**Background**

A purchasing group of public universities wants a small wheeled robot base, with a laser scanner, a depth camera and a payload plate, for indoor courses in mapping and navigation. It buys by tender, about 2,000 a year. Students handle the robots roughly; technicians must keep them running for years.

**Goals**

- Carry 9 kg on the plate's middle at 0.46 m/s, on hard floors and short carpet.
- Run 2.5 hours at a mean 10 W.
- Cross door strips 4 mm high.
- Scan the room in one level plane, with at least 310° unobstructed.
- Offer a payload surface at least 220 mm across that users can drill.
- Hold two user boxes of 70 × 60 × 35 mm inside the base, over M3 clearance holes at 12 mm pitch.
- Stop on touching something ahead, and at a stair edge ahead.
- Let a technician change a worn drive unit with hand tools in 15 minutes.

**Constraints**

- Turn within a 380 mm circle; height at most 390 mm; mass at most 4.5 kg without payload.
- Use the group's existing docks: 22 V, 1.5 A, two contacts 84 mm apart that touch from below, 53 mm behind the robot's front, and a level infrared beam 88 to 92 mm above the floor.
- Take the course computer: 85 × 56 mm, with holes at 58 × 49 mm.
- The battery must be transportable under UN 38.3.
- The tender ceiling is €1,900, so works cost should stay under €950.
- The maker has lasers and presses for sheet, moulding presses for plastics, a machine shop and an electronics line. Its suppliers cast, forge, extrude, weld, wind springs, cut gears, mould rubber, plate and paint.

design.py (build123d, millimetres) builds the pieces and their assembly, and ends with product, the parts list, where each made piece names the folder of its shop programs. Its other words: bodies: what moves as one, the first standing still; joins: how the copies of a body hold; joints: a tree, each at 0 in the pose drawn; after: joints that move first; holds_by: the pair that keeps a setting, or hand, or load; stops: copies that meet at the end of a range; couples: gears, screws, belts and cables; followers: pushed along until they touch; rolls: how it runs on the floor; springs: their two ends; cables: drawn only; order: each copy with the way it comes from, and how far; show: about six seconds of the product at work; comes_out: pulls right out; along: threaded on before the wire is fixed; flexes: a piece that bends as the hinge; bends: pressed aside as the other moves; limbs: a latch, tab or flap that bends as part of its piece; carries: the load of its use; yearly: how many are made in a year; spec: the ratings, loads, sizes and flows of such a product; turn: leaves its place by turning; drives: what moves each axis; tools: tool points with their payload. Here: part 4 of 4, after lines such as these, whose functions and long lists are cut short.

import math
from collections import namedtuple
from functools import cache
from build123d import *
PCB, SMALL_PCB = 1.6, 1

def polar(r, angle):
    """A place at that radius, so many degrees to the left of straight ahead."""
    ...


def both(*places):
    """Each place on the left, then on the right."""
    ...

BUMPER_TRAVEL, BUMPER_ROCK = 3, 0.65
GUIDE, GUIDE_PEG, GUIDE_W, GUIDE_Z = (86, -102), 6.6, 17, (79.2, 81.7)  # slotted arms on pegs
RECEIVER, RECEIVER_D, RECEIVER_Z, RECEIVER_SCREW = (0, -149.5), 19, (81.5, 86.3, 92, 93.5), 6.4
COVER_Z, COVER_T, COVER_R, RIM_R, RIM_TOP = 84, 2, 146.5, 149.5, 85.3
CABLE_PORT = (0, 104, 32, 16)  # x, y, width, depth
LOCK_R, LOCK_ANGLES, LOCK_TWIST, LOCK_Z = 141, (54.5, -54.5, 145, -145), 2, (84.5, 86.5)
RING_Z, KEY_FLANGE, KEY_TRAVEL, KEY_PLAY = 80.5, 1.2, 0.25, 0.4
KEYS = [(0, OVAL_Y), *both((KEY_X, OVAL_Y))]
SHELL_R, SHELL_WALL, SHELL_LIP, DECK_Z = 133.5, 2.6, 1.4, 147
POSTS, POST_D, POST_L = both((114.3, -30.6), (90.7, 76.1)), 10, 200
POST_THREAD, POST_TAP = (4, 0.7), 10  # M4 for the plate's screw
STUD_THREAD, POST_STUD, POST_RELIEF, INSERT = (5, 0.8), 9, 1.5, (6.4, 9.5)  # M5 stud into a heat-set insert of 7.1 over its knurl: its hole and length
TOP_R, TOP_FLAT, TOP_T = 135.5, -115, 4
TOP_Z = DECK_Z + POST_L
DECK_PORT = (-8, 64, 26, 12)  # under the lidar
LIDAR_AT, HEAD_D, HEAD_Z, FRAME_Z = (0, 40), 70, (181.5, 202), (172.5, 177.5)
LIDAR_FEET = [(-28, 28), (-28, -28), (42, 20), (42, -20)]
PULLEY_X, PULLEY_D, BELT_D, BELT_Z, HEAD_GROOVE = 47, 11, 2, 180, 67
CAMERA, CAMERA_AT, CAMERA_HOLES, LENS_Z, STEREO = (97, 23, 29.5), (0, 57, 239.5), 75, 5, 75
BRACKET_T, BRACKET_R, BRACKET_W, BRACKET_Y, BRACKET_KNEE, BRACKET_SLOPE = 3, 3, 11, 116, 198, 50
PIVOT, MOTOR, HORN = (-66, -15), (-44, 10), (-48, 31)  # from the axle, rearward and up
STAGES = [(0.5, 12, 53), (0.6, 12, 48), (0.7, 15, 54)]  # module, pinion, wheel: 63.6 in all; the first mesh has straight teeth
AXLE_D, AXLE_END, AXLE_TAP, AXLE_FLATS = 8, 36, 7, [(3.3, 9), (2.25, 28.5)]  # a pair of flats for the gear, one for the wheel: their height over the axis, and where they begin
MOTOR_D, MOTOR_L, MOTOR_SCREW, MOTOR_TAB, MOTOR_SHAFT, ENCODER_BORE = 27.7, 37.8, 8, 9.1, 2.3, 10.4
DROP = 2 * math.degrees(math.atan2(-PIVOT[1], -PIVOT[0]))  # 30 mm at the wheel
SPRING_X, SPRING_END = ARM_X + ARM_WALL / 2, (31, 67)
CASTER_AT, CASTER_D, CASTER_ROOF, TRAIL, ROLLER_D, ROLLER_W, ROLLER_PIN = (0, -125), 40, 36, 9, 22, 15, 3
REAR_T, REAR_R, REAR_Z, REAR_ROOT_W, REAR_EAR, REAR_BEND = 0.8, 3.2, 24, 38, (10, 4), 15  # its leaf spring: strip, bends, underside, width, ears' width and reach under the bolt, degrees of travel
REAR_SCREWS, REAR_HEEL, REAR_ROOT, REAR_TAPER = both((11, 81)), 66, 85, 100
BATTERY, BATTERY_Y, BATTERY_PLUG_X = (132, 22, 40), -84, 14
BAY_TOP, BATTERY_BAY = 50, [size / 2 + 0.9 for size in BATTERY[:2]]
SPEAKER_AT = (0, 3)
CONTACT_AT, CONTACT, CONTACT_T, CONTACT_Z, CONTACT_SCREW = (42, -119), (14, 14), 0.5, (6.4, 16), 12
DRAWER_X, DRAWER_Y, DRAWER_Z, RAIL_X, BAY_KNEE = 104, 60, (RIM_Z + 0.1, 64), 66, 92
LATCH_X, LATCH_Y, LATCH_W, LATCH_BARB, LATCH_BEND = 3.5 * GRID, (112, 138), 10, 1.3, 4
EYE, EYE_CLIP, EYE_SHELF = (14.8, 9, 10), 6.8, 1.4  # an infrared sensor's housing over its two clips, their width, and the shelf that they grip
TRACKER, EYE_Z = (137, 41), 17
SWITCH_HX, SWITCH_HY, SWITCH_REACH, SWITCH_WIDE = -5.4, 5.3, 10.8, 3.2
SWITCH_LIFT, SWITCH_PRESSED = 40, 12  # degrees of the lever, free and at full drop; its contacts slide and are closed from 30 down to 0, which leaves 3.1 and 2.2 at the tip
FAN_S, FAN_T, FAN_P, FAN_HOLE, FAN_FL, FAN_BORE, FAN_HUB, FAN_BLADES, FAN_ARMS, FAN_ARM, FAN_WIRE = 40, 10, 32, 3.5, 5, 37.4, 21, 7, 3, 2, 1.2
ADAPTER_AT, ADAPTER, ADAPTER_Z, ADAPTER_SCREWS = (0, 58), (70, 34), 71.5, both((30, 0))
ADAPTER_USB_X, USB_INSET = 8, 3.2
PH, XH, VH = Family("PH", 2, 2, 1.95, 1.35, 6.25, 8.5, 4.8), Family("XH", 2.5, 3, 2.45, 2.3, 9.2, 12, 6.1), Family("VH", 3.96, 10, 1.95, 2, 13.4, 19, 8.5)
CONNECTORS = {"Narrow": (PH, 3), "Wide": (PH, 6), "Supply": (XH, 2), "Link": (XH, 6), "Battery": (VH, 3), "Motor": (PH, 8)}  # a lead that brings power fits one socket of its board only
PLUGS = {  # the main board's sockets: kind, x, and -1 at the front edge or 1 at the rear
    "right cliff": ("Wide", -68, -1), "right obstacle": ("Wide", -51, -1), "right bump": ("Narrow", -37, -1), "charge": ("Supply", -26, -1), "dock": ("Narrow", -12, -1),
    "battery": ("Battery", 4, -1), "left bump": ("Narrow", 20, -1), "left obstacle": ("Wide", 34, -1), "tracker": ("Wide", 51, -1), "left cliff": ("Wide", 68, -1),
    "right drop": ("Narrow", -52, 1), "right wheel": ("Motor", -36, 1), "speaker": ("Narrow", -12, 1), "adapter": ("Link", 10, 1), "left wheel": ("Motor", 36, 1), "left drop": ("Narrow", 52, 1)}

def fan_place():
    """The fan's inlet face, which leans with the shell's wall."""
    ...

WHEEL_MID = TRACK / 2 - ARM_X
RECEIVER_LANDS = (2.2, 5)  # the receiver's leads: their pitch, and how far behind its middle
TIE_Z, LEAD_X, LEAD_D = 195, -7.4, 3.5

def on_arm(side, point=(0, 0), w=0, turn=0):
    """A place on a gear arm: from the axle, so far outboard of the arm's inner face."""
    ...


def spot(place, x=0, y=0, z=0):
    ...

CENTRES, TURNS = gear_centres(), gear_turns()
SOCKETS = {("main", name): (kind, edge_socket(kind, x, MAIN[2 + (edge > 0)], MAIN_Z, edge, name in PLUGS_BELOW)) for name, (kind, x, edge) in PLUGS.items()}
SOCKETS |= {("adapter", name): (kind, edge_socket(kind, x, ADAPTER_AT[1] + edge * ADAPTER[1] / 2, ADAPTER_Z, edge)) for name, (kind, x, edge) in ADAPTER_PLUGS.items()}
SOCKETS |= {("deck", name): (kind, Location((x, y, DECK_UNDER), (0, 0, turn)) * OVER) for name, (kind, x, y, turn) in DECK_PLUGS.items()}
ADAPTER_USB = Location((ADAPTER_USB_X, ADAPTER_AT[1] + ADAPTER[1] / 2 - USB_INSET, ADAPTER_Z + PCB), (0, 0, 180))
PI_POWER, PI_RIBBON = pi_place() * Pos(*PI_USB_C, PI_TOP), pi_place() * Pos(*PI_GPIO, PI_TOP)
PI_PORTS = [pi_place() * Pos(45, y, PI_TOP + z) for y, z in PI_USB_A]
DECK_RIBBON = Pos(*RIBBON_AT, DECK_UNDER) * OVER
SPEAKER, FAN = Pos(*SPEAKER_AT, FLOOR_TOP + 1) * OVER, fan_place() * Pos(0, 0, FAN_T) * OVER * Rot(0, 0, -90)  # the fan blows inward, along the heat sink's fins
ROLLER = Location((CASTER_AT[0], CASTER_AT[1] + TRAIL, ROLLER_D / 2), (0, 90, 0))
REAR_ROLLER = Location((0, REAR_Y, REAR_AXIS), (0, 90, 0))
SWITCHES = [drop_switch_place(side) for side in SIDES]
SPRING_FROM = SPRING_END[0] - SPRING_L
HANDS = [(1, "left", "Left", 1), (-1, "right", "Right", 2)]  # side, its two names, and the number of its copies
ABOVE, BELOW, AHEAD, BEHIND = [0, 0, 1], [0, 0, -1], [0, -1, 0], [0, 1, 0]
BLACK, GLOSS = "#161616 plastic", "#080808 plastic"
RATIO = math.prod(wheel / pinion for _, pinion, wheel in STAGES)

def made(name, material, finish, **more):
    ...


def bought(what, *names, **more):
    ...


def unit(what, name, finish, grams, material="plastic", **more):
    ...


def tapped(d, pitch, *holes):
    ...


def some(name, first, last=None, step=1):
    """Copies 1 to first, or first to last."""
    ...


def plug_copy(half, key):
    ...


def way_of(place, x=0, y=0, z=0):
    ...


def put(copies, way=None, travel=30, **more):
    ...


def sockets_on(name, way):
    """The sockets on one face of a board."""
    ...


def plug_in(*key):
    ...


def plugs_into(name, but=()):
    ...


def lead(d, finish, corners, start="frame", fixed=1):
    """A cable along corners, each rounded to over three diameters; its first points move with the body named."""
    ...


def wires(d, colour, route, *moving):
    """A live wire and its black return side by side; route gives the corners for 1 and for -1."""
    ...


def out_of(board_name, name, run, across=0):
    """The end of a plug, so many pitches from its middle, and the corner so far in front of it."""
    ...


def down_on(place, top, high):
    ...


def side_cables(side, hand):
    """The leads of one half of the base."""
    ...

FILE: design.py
def battery_wire(u):
    """Plus, thermistor and minus, for 1, 0 and -1; over the caster's stem, and back beside its socket."""
    x, z, end = BATTERY_PLUG_X - 5 * u, BAY_TOP + 2.3, out_of("main", "battery", 13.5, -u)
    return [(x, BATTERY_Y - 5.5, z), (x, -99, z), (x + 3, -112, z + 1), (x + 3, end[1][1], z + 1)] + end[::-1]


def receiver_wire(u):
    """Supply, signal and ground, for 1, 0 and -1; a half twist brings the supply to the plug's pin 1."""
    return down_on((RECEIVER_LANDS[0] * u, RECEIVER[1] + RECEIVER_LANDS[1]), RECEIVER_Z[0] - SMALL_PCB, 73)[::-1] + [(-6, -132, 75 + 1.6 * u)] + out_of("main", "dock", 7, -u)[::-1]


def supply_wire(u):
    """From the adapter board up through the port, and in a loop to the deck."""
    run = CABLE_PORT[1] - out_of("adapter", "battery", 0)[0][1] + u * XH.pitch / 2
    start, end = out_of("adapter", "battery", run, -u / 2), out_of("deck", "battery", 12, -u / 2)
    x, y, _ = start[1]
    return start + [(x, y, 101), (-70, y, 101), (-70, y, 121), (end[1][0], y, 123)] + end[::-1]


def fan_wire(u):
    start = [spot(FAN, -u * FAN_WIRE / 2, -y, FAN_WIRE / 2) for y in (FAN_HUB / 2, FAN_S / 2 + 6)]
    return start + [(x, y, z + 0.8 * u) for x, y, z in ((36, 110, 120), (76, 88, 122), (60, 72, 129), (27, 94, 134))] + out_of("deck", "fan", 11 - u, -u)[::-1]


def lidar_wire(u):
    """The lidar's own supply, from its plug through the deck's port."""
    end = out_of("deck", "lidar", 17 - u, -u)
    return [(end[1][0], LIDAR_AT[1] + 16, LIDAR_PLUG_Z), (*end[1][:2], LIDAR_PLUG_Z)] + end[::-1]


def ribbon():
    """Untwisted, in three folds ahead of the computer."""
    start, end = spot(PI_RIBBON, 0, 3, 11.5), spot(DECK_RIBBON, 0, -3, 11.5)
    x, fold = start[0], (end[2] - start[2]) / 3
    return [start, *[(x, y, start[2] + (k + up) * fold) for k, y in enumerate((-26, 8, -26)) for up in (0, 1)], end]


def switch_parts(k):
    return [f"Lever switch-{k}", f"Switch lever-{k}", f"Switch terminals-{k}"]


def wheel_module(side, hand, title, k):
    """The steps that build one wheel module. Each bearing is pressed into its empty seat by its outer ring, and the axle then slides into both."""
    out, inboard, pair = [side, 0, 0], [-side, 0, 0], lambda name, n=2: some(name, k, 2 * n, 2)
    bearing = lambda copy: [f"Bearing inner ring-{copy}", f"Bearing outer ring-{copy}"]
    return [
        {"group": f"{hand} lid", "steps": [put(f"{title} gear lid-1"), put(bearing(k), out, 10), put([f"Wheel motor-{k}", f"Motor shaft-{k}"], inboard, 20), put(pair("Motor screw"), out, 15), put(f"Pinion-{k}", out, 15),
                                           put(f"Encoder board-{k}", inboard, 10), put(f"Wheel strain relief-{k}", in_place="poured"), put(f"Encoder magnet-{k}", inboard, 10)]},
        {"group": f"{hand} axle", "steps": [put(f"Axle-{k}"), put(f"Output gear-{k}", out, 30)]},
        {"group": f"{hand} wheel", "steps": [put(f"Wheel hub-{k}"), put(f"Tyre-{k}", in_place="poured")]},
        {"group": f"{hand} arm", "steps": [put(f"{title} gear case-1"), put(bearing(k + 2), inboard), put(pair("Gear pin"), inboard), put(f"@{hand} axle", inboard, 45), put(f"Idler gear-{k}", inboard), put(f"First gear-{k}", inboard),
                                           put(f"@{hand} lid", inboard), put(pair("Gear case screw", 4), inboard, 15), put(f"@{hand} wheel", out, 20), put(f"Wheel screw-{k}", out, 15), put(f"Pivot pin-{k}", out, 45)]},
        {"group": f"{hand} cover", "steps": [put(f"{title} module cover-1"), put(switch_parts(k), ABOVE, 15)]},
        {"group": f"{hand} module", "steps": [put(f"{title} wheel housing-1"), put(f"@{hand} arm", BELOW, 80), put(f"@{hand} cover", BELOW), put(pair("Housing screw", 3), BELOW, 15),
                                              put(f"Suspension spring-{k}", ABOVE, 15)]},  # stretched, and lowered on to both hooks
    ]


def wheel_bodies(side, hand, title, k):
    pair = lambda name, n=2: some(name, k, 2 * n, 2)
    return {f"{hand} arm": [f"{title} gear case-1", f"{title} gear lid-1", f"Wheel motor-{k}", f"Encoder board-{k}", f"Wheel strain relief-{k}", *pair("Gear case screw", 4), *pair("Motor screw"), *pair("Gear pin"), *pair("Bearing outer ring")],
            f"{hand} wheel": [f"Axle-{k}", f"Output gear-{k}", f"Wheel hub-{k}", f"Tyre-{k}", f"Wheel screw-{k}", *pair("Bearing inner ring")],
            f"{hand} idler": [f"Idler gear-{k}"], f"{hand} first gear": [f"First gear-{k}"], f"{hand} rotor": [f"Motor shaft-{k}", f"Pinion-{k}", f"Encoder magnet-{k}"],
            f"{hand} drop lever": [f"Switch lever-{k}"], f"{hand} button": [f"Side button-{k}", f"Button plunger-{k + 1}"]}


def wheel_joints(side, hand, title, k):
    shafts = zip(("rotor", "first gear", "idler", "wheel"), CENTRES)
    switch = SWITCHES[k - 1]
    return [{"name": f"{hand} suspension", "type": "hinge", "on": "frame", "moves": f"{hand} arm", "at": spot(on_arm(side, PIVOT, 10)), "axis": [-1, 0, 0], "range": [0, round(DROP, 2)], "lifted": True},
            *[{"name": f"{hand} {name}", "type": "hinge", "on": f"{hand} arm", "moves": f"{hand} {name}", "at": spot(on_arm(side, centre, WHEEL_MID if name == "wheel" else 8)), "axis": [1, 0, 0]} for name, centre in shafts],
            {"name": f"{hand} drop lever", "type": "hinge", "on": "frame", "moves": f"{hand} drop lever", "at": spot(switch, SWITCH_HX, SWITCH_HY, 2.9), "axis": way_of(switch, z=-1), "range": [0, SWITCH_LIFT]},
            {"name": f"{hand} button", "type": "slide", "on": "frame", "moves": f"{hand} button", "at": [*KEYS[k], COVER_Z], "axis": BELOW, "range": [0, KEY_TRAVEL], "holds_by": [f"Button plunger-{k + 1}", f"Button switch-{k + 1}"]}]


def wheel_joins(side, hand, title, k):
    return [[f"Pinion-{k}", f"Motor shaft-{k}", "press"], [f"Encoder magnet-{k}", f"Motor shaft-{k}", "press"], [f"Encoder board-{k}", f"Wheel motor-{k}", "solder"],
            [f"Output gear-{k}", f"Axle-{k}", "press"], [f"Tyre-{k}", f"Wheel hub-{k}", "overmould"], [f"Lever switch-{k}", f"{title} module cover-1", "snap"], [f"Wheel strain relief-{k}", f"Encoder board-{k}", "glue"],
            [f"Wheel screw-{k}", f"Axle-{k}", "glue"],  # thread glue of medium strength; the axle's flats carry the torque
            *[[pin, f"{title} gear case-1", "press"] for pin in some("Gear pin", k, 4, 2)],
            [f"Bearing inner ring-{k + 2}", f"Axle-{k}", "glue"],  # retaining compound, with the axle's collar against the ring
            [f"Bearing outer ring-{k}", f"{title} gear lid-1", "press"], [f"Bearing outer ring-{k + 2}", f"{title} gear case-1", "press"], [f"Side button-{k}", f"Button plunger-{k + 1}", "press"]]


MOTOR_NAME = "brushed DC motor 385 with rear shaft, 12 V, 9500 rpm, 0.008 N m"
LIDAR_NAME = "2D lidar RPLIDAR A1M8, 5 V 2 W, with motor and belt"
CAMERA_NAME = "depth camera OAK-D Pro, USB 3, 5 V 5 W"
SWITCH_NAME = "lever detector switch with sliding contacts, 13 x 6, 40 degrees of travel, 0.1 A"
DISPLAY_NAME = "OLED panel 1.3 inch, 128 x 64, SSD1306, 30-way flat tail at 0.5, I2C, 3.3 V"
KEY_NAME = "tactile switch 6 x 6 x 7.3, through-hole, square head, 1.6 N"
BEAD_NAME = "soft potting resin, a bead that relieves the soldered leads"
FAN_NAME = "axial fan 40 x 40 x 10, 5 V, 11 m3/h"
SPEAKER_NAME = "small loudspeaker 28 x 5, 8 ohm, 0.5 W"
SPEAKER_PARTS = [f"Speaker {name}-1" for name in ("basket", "cone", "gasket", "terminals")]
LIDAR_PARTS = [f"Lidar {name}-1" for name in ("frame", "board", "head", "motor", "pulley", "belt")]
CAMERA_PARTS = ["Camera case-1", "Camera glass-1", "Camera projector-1", *some("Camera lens", 3)]
DECK_HEADERS = ["Ribbon header-1", "Signal header-1", "Power header-1"]
BOARDS = {"main": "Main board-1", "adapter": "Adapter board-1", "deck": "Deck-1"}
USB_RISE = CABLE_PORT[1] + 3
LIDAR_PLUG_Z = FRAME_Z[0] - 8.4

product = {
    "name": "4 Standard mobile research robot",
    "yearly": 2000,
    "pieces": {
        **{key: value for name in ("Chassis", "Top cover", "Bottom cover", "Cargo drawer", "Sensor carrier", "Bumper", "Bumper strip", "Receiver cap",
                                   "Left wheel housing", "Right wheel housing", "Left module cover", "Right module cover") for key, value in made(name, "ABS", BLACK).items()},
        **{key: value for name in ("Left gear case", "Right gear case", "Left gear lid", "Right gear lid", "Wheel hub") for key, value in made(name, "PA6-GF30", BLACK).items()},
        **made("Faceplate", "ABS", "#4a4b4d plastic"), **made("Power button", "ABS", "#47484a plastic"), **made("Side button", "ABS", "#3a3b3c plastic"), **made("Shell", "ABS", GLOSS),
        **made("Light ring", "PC", "#2c2d2f plastic"), **made("Receiver lens", "PC", "clear"), **made("Bumper window", "PC", "#120e0b plastic"),
        **made("First gear", "acetal (POM)", "white plastic"), **made("Idler gear", "PA6", "#e6dfc4 plastic"), **made("Output gear", "acetal (POM)", "white plastic"),
        **made("Caster fork", "acetal (POM)", BLACK), **made("Caster roller", "PA6", "white plastic"), **made("Rear roller", "acetal (POM)", BLACK),
        **made("Rear spring", "stainless spring steel 301", "stainless steel", flexible=True), **made("Tyre", "TPE", "black rubber"), **made("Pinion", "brass C360", "brass"),
        **made("Axle", "free-cutting steel 11SMnPb30", "steel", threads=tapped(3, 0.5, ([0, 0, AXLE_END], [0, 0, AXLE_END - AXLE_TAP]))),
        **made("Caster stem", "free-cutting steel 11SMnPb30", "zinc steel"), **made("Ballast", "mild steel S235", "zinc steel"),
        **made("Suspension spring", "spring steel", "steel"), **made("Bumper spring", "stainless spring steel 301", "stainless steel", flexible=True), **made("Charging contact", "brass C260", "nickel"),
        **made("Post", "aluminium 6061-T6", "black anodised", threads=tapped(*POST_THREAD, ([0, 0, POST_L], [0, 0, POST_L - POST_TAP]))
               + [{"male": True, "d": STUD_THREAD[0], "pitch": STUD_THREAD[1], "from": [0, 0, -POST_RELIEF], "to": [0, 0, -POST_STUD]}]),
        **made("Top plate", "acrylic", GLOSS), **made("Camera bracket", "aluminium 5052-H32", "black paint"),
        **made("Deck", "FR4", "#0c0c0c plastic"), **{key: value for name in ("Main board", "Adapter board", "Encoder board", "Receiver board") for key, value in made(name, "FR4", "green plastic").items()},
        **bought("TAPPING 2.9x9.5", "Top cover screw", "Bottom cover screw", "Lock screw", "Carrier screw", "Housing screw", "Module screw", "Main board screw", "Adapter screw", "Shell screw", "Rear screw"),
        **bought("TAPPING 2.2x9.5", "Strip screw", "Gear case screw"), **bought("TAPPING 2.2x6.5", "Contact screw", "Computer screw", "Connector screw", "Receiver screw"), **bought("TAPPING 2.9x38", "Ballast screw"),
        # The motor's, lidar's, camera's and plate's screws carry a dry locking patch, which the standard names leave out
        **bought("ISO7045 M2.5x5", "Motor screw"), **bought("ISO7045 M2.5x6", "Lidar screw"), **bought("ISO7380 M4x8", "Camera screw", finish="blackened steel"), **bought("ISO7380 M4x12", "Plate screw", finish="blackened steel"),
        **bought("ISO7380 M3x8", "Wheel screw", finish="blackened steel"), **bought("ISO7380 M3x10", "Bracket screw", finish="blackened steel"), **bought("ISO7380 M3x18", "Fan screw", finish="blackened steel"),
        **bought("ISO7089 M6", "Thrust washer"), **bought("ISO7380 M3x25", "Rear bolt"), **bought("ISO10511 M3", "Fan nut", "Bracket nut", "Rear nut"),
        **unit("stainless spacer sleeve 16 long, 5 across, bore 3.2", "Rear sleeve", "stainless steel", 1.5, "stainless steel 304"),
        **unit("brass heat-set insert M5 x 9.5, 7.1 over the knurl, for a 6.4 hole", "Post insert", "brass", 1.2, "brass", threads=tapped(*STUD_THREAD, ([0, 0, 0], [0, 0, -INSERT[1]]))),
        **bought("BEARING 686", "Bearing inner ring", "Bearing outer ring"), **bought("ISO2338 4x35", "Pivot pin"), **bought("ISO2338 2.5x20", "Gear pin"),
        **unit("knurled pin 3 x 32, knurl 5 long at one end", "Roller pin", "stainless steel", 1.8, "stainless steel 304"),
        **unit(BEAD_NAME, "Wheel strain relief", "black", 0.3, "polyurethane resin"), **unit(BEAD_NAME, "Receiver strain relief", "black", 0.1, "polyurethane resin"),
        **unit(MOTOR_NAME, "Wheel motor", "zinc steel", 75, "steel", threads=tapped(2.5, 0.45, *[([x, 0, 0], [x, 0, -3]) for x, _ in both((MOTOR_SCREW, 0))])), **unit(MOTOR_NAME, "Motor shaft", "steel", 2, "steel"),
        **unit("plastic-bonded ferrite encoder magnet 16 x 2.5, 8 poles", "Encoder magnet", "dark grey", 1.8, "ferrite"),
        **unit(SWITCH_NAME, "Lever switch", "black plastic", 0.45, "pbt"), **unit(SWITCH_NAME, "Switch lever", "stainless steel", 0.1, "stainless steel 301"),
        **unit(SWITCH_NAME, "Switch terminals", "silver-plated", 0.066, "brass"),
        **unit(KEY_NAME, "Button switch", "black plastic", 0.25, "pa6"), **unit(KEY_NAME, "Button plunger", "grey plastic", 0.055, "pom"),
        **unit("infrared reflective cliff sensor in snap-in housing, 3.3 V 20 mA", "Cliff sensor", "black plastic", 2), **unit("infrared reflective obstacle sensor in snap-in housing, 3.3 V 20 mA", "Obstacle sensor", "black plastic", 2),
        **unit("slotted optical switch in snap-in housing, slot 5, aperture 0.5, 3.3 V 10 mA", "Bump sensor", "black plastic", 1.5),
        **unit("optical floor tracking sensor in snap-in housing, SPI, 3.3 V 20 mA", "Floor tracker", "black plastic", 2),
        **unit(SPEAKER_NAME, "Speaker basket", "zinc steel", 5.2, "zinc steel"), **unit(SPEAKER_NAME, "Speaker cone", "black", 0.16, "polyester film", flexible=True),
        **unit(SPEAKER_NAME, "Speaker gasket", "grey", 0.08, "grey board"), **unit(SPEAKER_NAME, "Speaker terminals", "green", 0.03, "epoxy board"),
        **unit("lithium-ion battery pack 4S 18650, 14.4 V 1.8 Ah, 10 A, with protection and thermistor", "Battery", "#2b5fc0 plastic", 215),
        **unit("battery connector with three sprung blades, 10 A", "Battery connector", "black plastic", 2),
        **{key: value for kind, (family, ways) in CONNECTORS.items() for half, how in (("socket", "side entry"), ("plug", "keyed"))
           for key, value in unit(f"JST {family.name} {half}, {ways} ways, {how}, {family.amps} A", f"{kind} {half}", "white plastic", round(0.006 * ways * family.pitch * family.high, 2)).items()},
        **unit("USB-C socket, 16 pins, 3 A", "USB C socket", "stainless steel", 0.6, "steel"), **unit("USB-C plug moulded on its cable, 3 A", "USB C plug", "black plastic", 3),
        **unit("USB-A plug moulded on its cable", "USB A plug", "black plastic", 5), **unit("angled USB-C plug moulded on its cable", "Camera plug", "black plastic", 4),
        **unit("single-board computer Raspberry Pi 4 Model B 4 GB with memory card, 5 V 4 W", "Computer", "green plastic", 46, "FR4"), **unit("heat sink 14 x 14 x 7, self-adhesive", "Heat sink", "aluminium", 2, "aluminium"),
        **unit("USB serial adapter for the lidar", "Lidar adapter", "blue plastic", 6, "FR4"), **unit("shrouded header 2 x 20, 2.54, keyed", "Ribbon header", "black plastic", 5), **unit("IDC ribbon plug 2 x 20, keyed", "Ribbon plug", "grey plastic", 4),
        **unit("pin header 2 x 6, 2.54", "Signal header", "black plastic", 0.8), **unit("pin header 2 x 4, 2.54", "Power header", "black plastic", 0.5),
        **unit(FAN_NAME, "Fan frame", "black plastic", 9.9, "pbt"), **unit(FAN_NAME, "Fan rotor", "dark grey plastic", 6.8, "pbt"),
        **unit(DISPLAY_NAME, "Display", "#050608 plastic", 2.4, "glass"), **unit(DISPLAY_NAME, "Display tail", "#1c140c plastic", 0.1, "polyimide film", flexible=True),
        **unit("double-sided adhesive foam tape 32 x 17 x 0.5", "Display tape", "black", 0.1, "foam"), **unit("FPC socket FH12-30S-0.5SH, 30 ways at 0.5, flip lock", "Display socket", "#d9cfb8 plastic", 0.3),
        **unit("LED PLCC-2, 10 mA", "Status lamp", "white plastic", 0.04),
        **unit("tactile switch 6 x 6 x 4.3, surface mount, 1.6 N", "Deck key", "#3a3a3a plastic", 0.25),
        **unit(LIDAR_NAME, "Lidar frame", BLACK, 36, threads=tapped(2.5, 0.45, *[([x, y, DECK_Z], [x, y, DECK_Z + 6]) for x, y in LIDAR_FEET])), **unit(LIDAR_NAME, "Lidar board", "#10201a plastic", 12, "FR4"),
        **unit(LIDAR_NAME, "Lidar head", "#1b1b1b plastic", 72), **unit(LIDAR_NAME, "Lidar motor", "zinc steel", 47, "steel"), **unit(LIDAR_NAME, "Lidar pulley", BLACK, 2), **unit(LIDAR_NAME, "Lidar belt", "black rubber", 1, "rubber"),
        **unit(CAMERA_NAME, "Camera case", "black anodised", 80, "aluminium", threads=tapped(4, 0.7, *[([x, 0, -CAMERA[1]], [x, 0, 7 - CAMERA[1]]) for x, _ in both((CAMERA_HOLES / 2, 0))])),
        **unit(CAMERA_NAME, "Camera glass", "#1a0f2a plastic", 6, "glass"), **unit(CAMERA_NAME, "Camera lens", "#55406a plastic", 0.05, "glass"), **unit(CAMERA_NAME, "Camera projector", "#6f6580 plastic", 2),
        **unit("cable tie 2.5 x 100", "Cable tie", "#55585a plastic", 0.2, "PA6", flexible=True),
    },
    "bodies": {
        "frame": ["Chassis-1"],
        "bumper": ["Bumper-1", "Bumper window-1", "Bumper strip-1", *some("Strip screw", 10), "Receiver lens-1", "Receiver cap-1", "Receiver board-1", "Receiver strain relief-1", *some("Receiver screw", 2)],
        "caster": ["Caster fork-1", "Roller pin-1"], "caster roller": ["Caster roller-1"], "rear spring": ["Rear spring-1", "Rear sleeve-1", "Rear bolt-1", "Rear nut-1"], "rear roller": ["Rear roller-1"],
        "drawer": ["Cargo drawer-1"], "power button": ["Power button-1", "Button plunger-1"],
        "lidar head": ["Lidar head-1"], "lidar rotor": ["Lidar pulley-1"], "fan": ["Fan rotor-1"],
        **wheel_bodies(*HANDS[0]), **wheel_bodies(*HANDS[1]),
    },
    "joins": [
        *wheel_joins(*HANDS[0]), *wheel_joins(*HANDS[1]),
        ["Bumper window-1", "Bumper-1", "glue"], ["Receiver cap-1", "Receiver lens-1", "glue"], ["Receiver strain relief-1", "Receiver board-1", "glue"],
        ["Light ring-1", "Top cover-1", "glue"], ["Power button-1", "Button plunger-1", "press"],
        ["Caster stem-1", "Chassis-1", "snap"],  # its ramp lets go at a pull, so that the caster comes out for cleaning
        ["Roller pin-1", "Caster fork-1", "press"], ["Heat sink-1", "Computer-1", "glue"], ["Cable tie-1", "Camera bracket-1", "tie"],
        *[[copy, "Chassis-1", "snap"] for copy in (*some("Cliff sensor", 4), "Floor tracker-1")], ["Speaker gasket-1", "Chassis-1", "glue"],
        *[[copy, "Sensor carrier-1", "snap"] for copy in some("Obstacle sensor", 7) + some("Bump sensor", 2)],
        *[[copy, "Shell-1", "press"] for copy in some("Post insert", 4)],  # knurled and melted in
        *[[copy, "Main board-1", "solder"] for copy in some("Button switch", 3)], ["USB C socket-5", "Adapter board-1", "solder"],
        *[[copy, "Deck-1", "solder"] for copy in (*some("USB C socket", 4), *some("Status lamp", 7), *some("Deck key", 4), "Display socket-1", *DECK_HEADERS)],
        ["Display tape-1", "Deck-1", "glue"], ["Display-1", "Display tape-1", "glue"],
        *[[plug_copy("socket", key), BOARDS[key[0]], "solder"] for key in SOCKETS],
        # The plugs are held by their sprung contacts and come out by hand
        *[[plug_copy("plug", key), plug_copy("socket", key), "press"] for key in SOCKETS],
        *[[copy, "Computer-1", "press"] for copy in ("USB C plug-2", *some("USB A plug", 2), "Lidar adapter-1", "Ribbon plug-1")],
        ["USB C plug-1", "USB C socket-5", "press"], ["Ribbon plug-2", "Ribbon header-1", "press"], ["Camera plug-1", "Camera case-1", "press"],
    ],
    "joints": [
        *wheel_joints(*HANDS[0]), *wheel_joints(*HANDS[1]),
        {"name": "caster swivel", "type": "hinge", "on": "frame", "moves": "caster", "at": [*CASTER_AT, CASTER_ROOF - 6], "axis": ABOVE},
        {"name": "caster roller", "type": "hinge", "on": "caster", "moves": "caster roller", "at": spot(ROLLER), "axis": [1, 0, 0]},
        {"name": "rear spring", "type": "hinge", "on": "frame", "moves": "rear spring", "at": [0, REAR_ROOT, REAR_Z + REAR_T / 2], "axis": [1, 0, 0], "range": [0, REAR_BEND], "flexes": "Rear spring-1"},
        {"name": "rear roller", "type": "hinge", "on": "rear spring", "moves": "rear roller", "at": spot(REAR_ROLLER), "axis": [1, 0, 0]},
        {"name": "bumper", "type": "turn-slide", "on": "frame", "moves": "bumper", "at": [0, GUIDE[1], GUIDE_Z[0]], "axis": BEHIND, "about": ABOVE,
         "range": {"slide": [0, BUMPER_TRAVEL], "turn": [-BUMPER_ROCK, BUMPER_ROCK]}, "after": {"bumper.slide": BUMPER_TRAVEL / 2}},
        {"name": "drawer", "type": "slide", "on": "frame", "moves": "drawer", "at": [0, DRAWER_Y + 50, DRAWER_Z[0]], "axis": BEHIND, "range": [0, 110], "comes_out": True,
         "after": {"drawer detent": LATCH_BEND}, "holds_by": ["Cargo drawer-1", "Chassis-1"]},
        {"name": "power button", "type": "slide", "on": "frame", "moves": "power button", "at": [*KEYS[0], COVER_Z], "axis": BELOW, "range": [0, KEY_TRAVEL], "holds_by": ["Button plunger-1", "Button switch-1"]},
        {"name": "lidar head", "type": "hinge", "on": "frame", "moves": "lidar head", "at": [*LIDAR_AT, FRAME_Z[0]], "axis": ABOVE},
        {"name": "lidar rotor", "type": "hinge", "on": "frame", "moves": "lidar rotor", "at": [LIDAR_AT[0] + PULLEY_X, LIDAR_AT[1], FRAME_Z[0]], "axis": ABOVE},
        {"name": "fan", "type": "hinge", "on": "frame", "moves": "fan", "at": spot(fan_place(), z=2), "axis": way_of(fan_place(), z=1)},
    ],
    "limbs": [{"name": "drawer detent", "of": "Cargo drawer-1", "box": [[LATCH_X - LATCH_W / 2 - 0.5, LATCH_Y[0], DRAWER_Z[0] - 2], [LATCH_X + LATCH_W / 2 + 0.5, LATCH_Y[1] + 0.5, DRAWER_Z[0] + 2.5]],
               "at": [LATCH_X, LATCH_Y[0], DRAWER_Z[0] + 1], "axis": [1, 0, 0], "range": [0, LATCH_BEND]}],

    "stops": [stop for side, hand, title, k in HANDS for stop in (
        {"joint": f"{hand} suspension", "at": 0, "between": [f"{title} gear case-1", f"{title} wheel housing-1"]},
        {"joint": f"{hand} suspension", "at": round(DROP, 2), "between": [f"{title} gear lid-1", f"{title} module cover-1"]})]
    + [{"joint": "bumper.slide", "at": end, "between": ["Bumper-1", "Sensor carrier-1"]} for end in (0, BUMPER_TRAVEL)] + [{"joint": "drawer", "at": 0, "between": ["Cargo drawer-1", "Chassis-1"]}],
    "couples": [{"follows": f"{hand} {follower}", "drive": f"{hand} {driver}", "ratio": -STAGES[stage][2] / STAGES[stage][1], "between": [f"{small}-{k}", f"{large}-{k}"]} for _, hand, _, k in HANDS
                for stage, follower, driver, small, large in ((2, "idler", "wheel", "Idler gear", "Output gear"), (1, "first gear", "idler", "First gear", "Idler gear"), (0, "rotor", "first gear", "Pinion", "First gear"))]
    + [{"follows": "lidar rotor", "drive": "lidar head", "between": ["Lidar pulley-1", "Lidar head-1"], "belt": "Lidar belt-1"}],
    "followers": [{"joint": f"{hand} drop lever", "between": [f"Switch lever-{k}", f"Wheel motor-{k}"], "toward": -1} for _, hand, _, k in HANDS],
    "springs": [{"copy": f"Suspension spring-{k}", "from": [f"{hand} arm", [side * SPRING_X, SPRING_FROM, SPRING_END[1]]], "to": ["frame", [side * SPRING_X, *SPRING_END]]} for side, hand, _, k in HANDS],
    "bends": [["Bumper spring-1", "Bumper-1"]],
    "rolls": {"along": AHEAD, "wheels": [["left wheel", "Tyre-1"], ["right wheel", "Tyre-2"], ["caster roller", "Caster roller-1"]]},
    # Wheels: 0.008 N m x 63.6 at 75%; at the bridges' limit of 2.2 A the motor gives 0.0227 N m, the wheel 1.08; 732 degrees a second is 0.46 m/s.
    "drives": [*[{"joint": f"{hand} wheel", "by": [f"Wheel motor-{k}", f"Motor shaft-{k}"], "rated": round(0.008 * RATIO * 0.75, 2), "peak": 1.08, "speed": 732} for _, hand, _, k in HANDS],
               {"joint": "lidar head", "by": ["Lidar motor-1", "Lidar pulley-1"], "rated": 0.006, "peak": 0.02, "speed": 3600}],
    # With 9 kg on the plate's middle, the centre of mass lies 3 ahead of the axle and 280 high. Starting at 0.9 m/s2, the base leans 4 degrees on to the rear roller, with 36 N.
    # Leaf and seat give 4.2 N/mm, 2.5 times what the leaning load asks, and set the base back on the caster; past 5 degrees the tail skids.
    "tools": [{"on": "Top plate-1", "at": [0, 0, TOP_Z + TOP_T], "payload_kg": 9}],
    "carries": [{"on": ["Top plate-1"], "newtons": 88}],
    # Rails
    #   VBAT, 14.4 V and never over the cells' 16.8, 7.8 A at most (4.4 for the wheels, 1.2 for the computer, 2 for the deck, 0.2 for the base): battery > 10 A connector and plug > 8 A fuse > shunt > power switch on the main board.
    #   The power button or the dock turns it on; the controller holds it and lets it go. A second switch, which the controller turns on, feeds the adapter board.
    #   Dock, 22 V 1.5 A, through the two contacts > suppressor > diode > charger alone. Its 1.6 A serve robot and cells together and take 1.4 A; it backs off if its input sags to 20.2 V.
    #   At the mean 10 W the cells get 1 A and are full in about 2.3 hours; a load over 26 W draws on them. The controller ends the charge by the shunt, and the charger's timer after 3 hours.
    #   3V3, 2 A: step-down on the main board, for controller, radio, inertial unit, encoders, sensors and amplifier. A second one gives 5 V to the ring's six RGB lamps.
    #   5 V, 3 A: step-down on the adapter board > USB-C lead > computer, whose USB ports give 1.2 A: 1 to the camera with its infrared lamp, 0.03 to the lidar's adapter.
    #   VBAT, 2 A fuse: main board > adapter board > two wires > deck, which makes 12 V, 3.3 V (hub, display, lamps) and 5 V at 3 A (lidar 0.4, fan 0.2, USB-C ports 2, user 0.3).
    #   Each USB-C port has a 0.5 A switch that reports to the hub, and each of the user's four rails a self-resetting fuse for 0.3 A.
    # Loads and inputs
    #   Wheel motors: one DRV8870 bridge each, 2.2 A peak, with a shunt that the controller reads, by two wires with two contacts each; the two Hall latches of each encoder by a four-core lead. No brakes.
    #   Drop switches, bump, cliff and obstacle sensors, floor tracker, dock receiver: controller inputs, by the leads below. Speaker: amplifier on the main board.
    #   Lidar and its motor: two wires from the deck, and a five-core lead to the serial adapter. Camera: USB 3 lead. Display: its tail to the deck; display, keys and lamps from there by the ribbon. Fan: two wires to the deck.
    #   There is no emergency stop: the controller cuts the bridges on bump, cliff, drop, stall or the power button.
    #   It holds starts, and stops in reverse, to 0.06 m/s2, and the speed to 0.25 m/s ahead and 0.1 m/s in reverse.
    # The leads to the top cover, the shell and the deck lie in loops, so that each can be held 100 over its seat while it is plugged in.
    "cables": [
        *side_cables(1, "left"), *side_cables(-1, "right"),
        *wires(1.9, "red", battery_wire), lead(1.7, "white rubber", battery_wire(0)),
        lead(1.5, "black rubber", out_of("main", "charge", 9, 0.5) + down_on((CONTACT_SCREW - CONTACT_AT[0], CONTACT_AT[1] - 5), CONTACT_Z[1] + CONTACT_T, 36)),
        lead(1.5, "red rubber", out_of("main", "charge", 18, -0.5) + [(-27, -137.5, 57), (CONTACT_AT[0] - CONTACT_SCREW, -137.5, 57)] + down_on((CONTACT_AT[0] - CONTACT_SCREW, CONTACT_AT[1] - 5), CONTACT_Z[1] + CONTACT_T, 50)),
        *wires(1, "red", receiver_wire, "bumper", 2), lead(1, "white rubber", receiver_wire(0), "bumper", 2),
        lead(2, "grey rubber", out_of("main", "tracker", 7.5) + [(PLUGS["tracker"][1], -121.75, 43.5)] + down_on(polar(*TRACKER), EYE_Z + EYE[2], 43.5)),
        *wires(1.1, "brown", lambda u: out_of("main", "speaker", 9, u) + [(-6 - 1.4 * u, SPEAKER_AT[1] - 4, 34), spot(SPEAKER, 1.4 * u, -8.9, -14), spot(SPEAKER, 1.4 * u, -8.9, -3.9)]),
        lead(3, "red rubber", out_of("main", "adapter", 10.5) + [(18, 1.5, 16), (19, 27.5, 16)] + out_of("adapter", "main", 10.5)[::-1]),
        lead(4, "black rubber", [spot(ADAPTER_USB, 0, -22, 1.63), (ADAPTER_USB_X, USB_RISE, ADAPTER_Z + PCB + 1.63), (ADAPTER_USB_X, USB_RISE, 109), (68, 103, 109), (68, 70, 109), (37, 70, 107),
                                 spot(PI_POWER, -29, -35.2, 1.63), spot(PI_POWER, 0, -35.2, 1.63), spot(PI_POWER, 0, -22, 1.63)]),
        *wires(1.6, "red", supply_wire), *wires(FAN_WIRE, "red", fan_wire), *wires(1.2, "red", lidar_wire), lead(1, "grey rubber", ribbon()),
        lead(3.5, "black rubber", [spot(PI_PORTS[0], 20), spot(PI_PORTS[0], 33), (-101, -22, 104), (-72, -22, 104), (-72, -22, 129), (-102, -20, 130)] + out_of("deck", "usb", 24)[::-1]),
        lead(2.4, "white rubber", [(-7, LIDAR_AT[1] + 16, LIDAR_PLUG_Z), (-7, DECK_PORT[1] + 0.5, LIDAR_PLUG_Z), (-7, DECK_PORT[1] + 0.5, 118), (-30, 95, 110), (-66, 93, 110), (-70, 68, 126),
                                   spot(PI_PORTS[2], 29.5, 0, 18.7), spot(PI_PORTS[2], 29.5, 0, 6.5)]),
        *[lead(1.2, finish, [(x, LIDAR_AT[1] - 26, LIDAR_PLUG_Z), (x, LIDAR_AT[1] - 31, LIDAR_PLUG_Z), (x + 16, LIDAR_AT[1] - 29, z), (30, LIDAR_AT[1] - 17, z), (PULLEY_X - 11.4, LIDAR_AT[1] - 11.3, z)])
          for x, z, finish in ((-5, 156, "red rubber"), (-1, 158, "white rubber"), (3, 160.5, "grey rubber"))],
        lead(LEAD_D, "black rubber", [(-8, 66, 219.25), (-20, 66, 219.25), (-19, 93, 213), *[(LEAD_X, BRACKET_Y + BRACKET_T / 2, z) for z in (209, 170)], (-9, 131, 153), (-36, 132, 152), (-42, 106, 152), (-15, 86, 158),
                                      (-14, DECK_PORT[1], 162), (-14, DECK_PORT[1], 130), (-40, 92, 132), (-72, 84, 135), (-62, 39, 138.8), spot(PI_PORTS[1], 32.5, 0, 23), spot(PI_PORTS[1], 32.5), spot(PI_PORTS[1], 20)]),
    ],
    "order": [
        *wheel_module(*HANDS[0]), *wheel_module(*HANDS[1]),
        {"group": "caster", "steps": [put("Caster fork-1"), put("Caster stem-1", BELOW, 70), put("Caster roller-1", BELOW, 25), put("Roller pin-1", [1, 0, 0], 40), put("Thrust washer-1", ABOVE, 35)]},
        {"group": "sleeved roller", "steps": [put("Rear roller-1"), put("Rear sleeve-1", [1, 0, 0], 20)]},
        {"group": "rear roller", "steps": [put("Rear spring-1"), put("@sleeved roller", BELOW, 20), put("Rear bolt-1", [1, 0, 0], 30), put("Rear nut-1", [-1, 0, 0], 10)]},
        {"group": "carrier", "steps": [put("Sensor carrier-1"), put(some("Obstacle sensor", 7) + some("Bump sensor", 2), ABOVE, 15)]},
        {"group": "main board", "steps": [put("Main board-1"), sockets_on("main", ABOVE), sockets_on("main", BELOW), *[put([f"Button switch-{k}", f"Button plunger-{k}"], ABOVE, 10) for k in (1, 2, 3)], put(["Power button-1", *some("Side button", 2)], ABOVE, 10)]},
        {"group": "bumper", "steps": [put("Bumper-1"), put("Bumper window-1", AHEAD, 140), put("Receiver lens-1", ABOVE, 10), put("Receiver board-1", BELOW, 70),
                                      put("Receiver strain relief-1", in_place="poured"), put(some("Receiver screw", 2), BELOW, 70), put("Receiver cap-1", ABOVE, 10)]},
        {"group": "adapter", "steps": [put("Adapter board-1"), sockets_on("adapter", ABOVE), put("USB C socket-5", ABOVE, 10), *plugs_into("adapter"), put("USB C plug-1", BEHIND, 8)]},
        {"group": "top cover", "steps": [put("Top cover-1"), put("Light ring-1", BELOW, 10), put("@adapter", BELOW, 60), put(some("Adapter screw", 2), BELOW, 60)]},
        {"group": "computer", "steps": [put("Computer-1"), put("Heat sink-1", ABOVE, 10), put(["USB A plug-1", "Lidar adapter-1"], [-1, 0, 0], 12)]},
        {"group": "shell", "steps": [put("Shell-1"), put(some("Post insert", 4), ABOVE, 12), put(["Fan frame-1", "Fan rotor-1"], AHEAD, 20), put(some("Fan screw", 4), way_of(fan_place(), z=-1), 20),
                                     put(some("Fan nut", 4), way_of(fan_place(), z=1), 6), put("Faceplate-1", BELOW, 15), put(some("Shell screw", 4), BELOW, 15), put(some("Ballast", 2), ABOVE, 55),
                                     put(some("Ballast screw", 4), ABOVE, 55), put("@computer", ABOVE, 50), put(some("Computer screw", 4), ABOVE, 50), put("Ribbon plug-1", ABOVE, 45)]},
        put("Chassis-1"),
        put([*some("Cliff sensor", 4), "Floor tracker-1", "Battery connector-1", *some("Charging contact", 2)], ABOVE, 80), put(SPEAKER_PARTS, ABOVE, 80), put(some("Contact screw", 4) + some("Connector screw", 2), ABOVE, 80),
        put(some("Ballast", 3, 4), ABOVE, 70), put(some("Ballast screw", 5, 8), ABOVE, 75), put("@rear roller", ABOVE, 30), put(some("Rear screw", 2), ABOVE, 15),
        put("Bumper spring-1", ABOVE, 40), put("@carrier", ABOVE, 40), put(some("Carrier screw", 6), ABOVE, 40),
        put("@left module", BELOW, 80), put("@right module", BELOW, 80), put(some("Module screw", 4), BELOW, 15), put("@caster", BELOW, 70),
        put("@main board", ABOVE), put(some("Main board screw", 5), ABOVE), *plugs_into("main", but=["dock", "adapter"]),
        put("@bumper", ABOVE, 75), put("Bumper strip-1", BELOW, 25), put(some("Strip screw", 10), BELOW, 25), plug_in("main", "dock"),
        plug_in("main", "adapter"),  # with the top cover held over the base; the two leads for the tower hang out of its port
        put("@top cover", ABOVE, 70), put(some("Top cover screw", 11), ABOVE, 35), put(some("Lock screw", 4), ABOVE, 15),
        put("Battery-1", BELOW, 50), put("Bottom cover-1", BELOW, 15), put(some("Bottom cover screw", 5), BELOW, 15), put("Cargo drawer-1", BEHIND, 115),
        # The two leads are threaded through the port of faceplate and shell. The four lock screws stand half a turn loose for the twist, and are then tightened on the faceplate
        put("@shell", ABOVE, 20, turn={"at": [0, 0, 0], "axis": ABOVE, "angle": -LOCK_TWIST}),
        put("USB C plug-2", BEHIND, 8),
        # The deck is held over the shell while its leads are plugged in, and the camera's lead is passed through its port to the computer
        {"group": "deck", "steps": [put("Deck-1"), put([*some("Status lamp", 7), *some("Deck key", 4)], ABOVE, 10), sockets_on("deck", BELOW), put([*some("USB C socket", 4), "Display socket-1", *DECK_HEADERS], BELOW, 10),
                                    put("Display tape-1", ABOVE, 10), put(["Display-1", "Display tail-1"], AHEAD),  # the tail is locked in its socket, and the glass is folded over on to the tape
                                    put("Camera bracket-1", ABOVE, 10), put(some("Bracket screw", 3), ABOVE, 12), put(some("Bracket nut", 3), BELOW, 10),
                                    put(LIDAR_PARTS, ABOVE, 10), put(some("Lidar screw", 4), BELOW, 10), *plugs_into("deck"), put("Ribbon plug-2", BELOW, 10)]},
        put("USB A plug-2", [-1, 0, 0], 12), put("@deck", ABOVE, 100), put(some("Post", 4), ABOVE, 15),
        put(CAMERA_PARTS, AHEAD), put(some("Camera screw", 2), BEHIND, 15), put("Camera plug-1", BELOW, 8), put("Cable tie-1", in_place="tied"),
        put("Top plate-1", ABOVE, 15), put(some("Plate screw", 4), ABOVE, 15),
    ],
    "show": [
        {"move": {"roll": 300, "lidar head": 720}, "seconds": 2, "steady": True},
        {"move": {"bumper.slide": BUMPER_TRAVEL, "lidar head": 900}, "seconds": 0.5, "steady": True},
        {"move": {"bumper.slide": 0, "roll": 100, "caster swivel": 180, "lidar head": 1440}, "seconds": 1.5, "steady": True},
        {"move": {"roll": 400, "caster swivel": 360, "lidar head": 2160}, "seconds": 2, "steady": True},
    ],
    "spec": {"size": [339, 341, 351], "grams": 3900, "volts": 14.4, "watts": 10, "run_hours": 2.5},
}
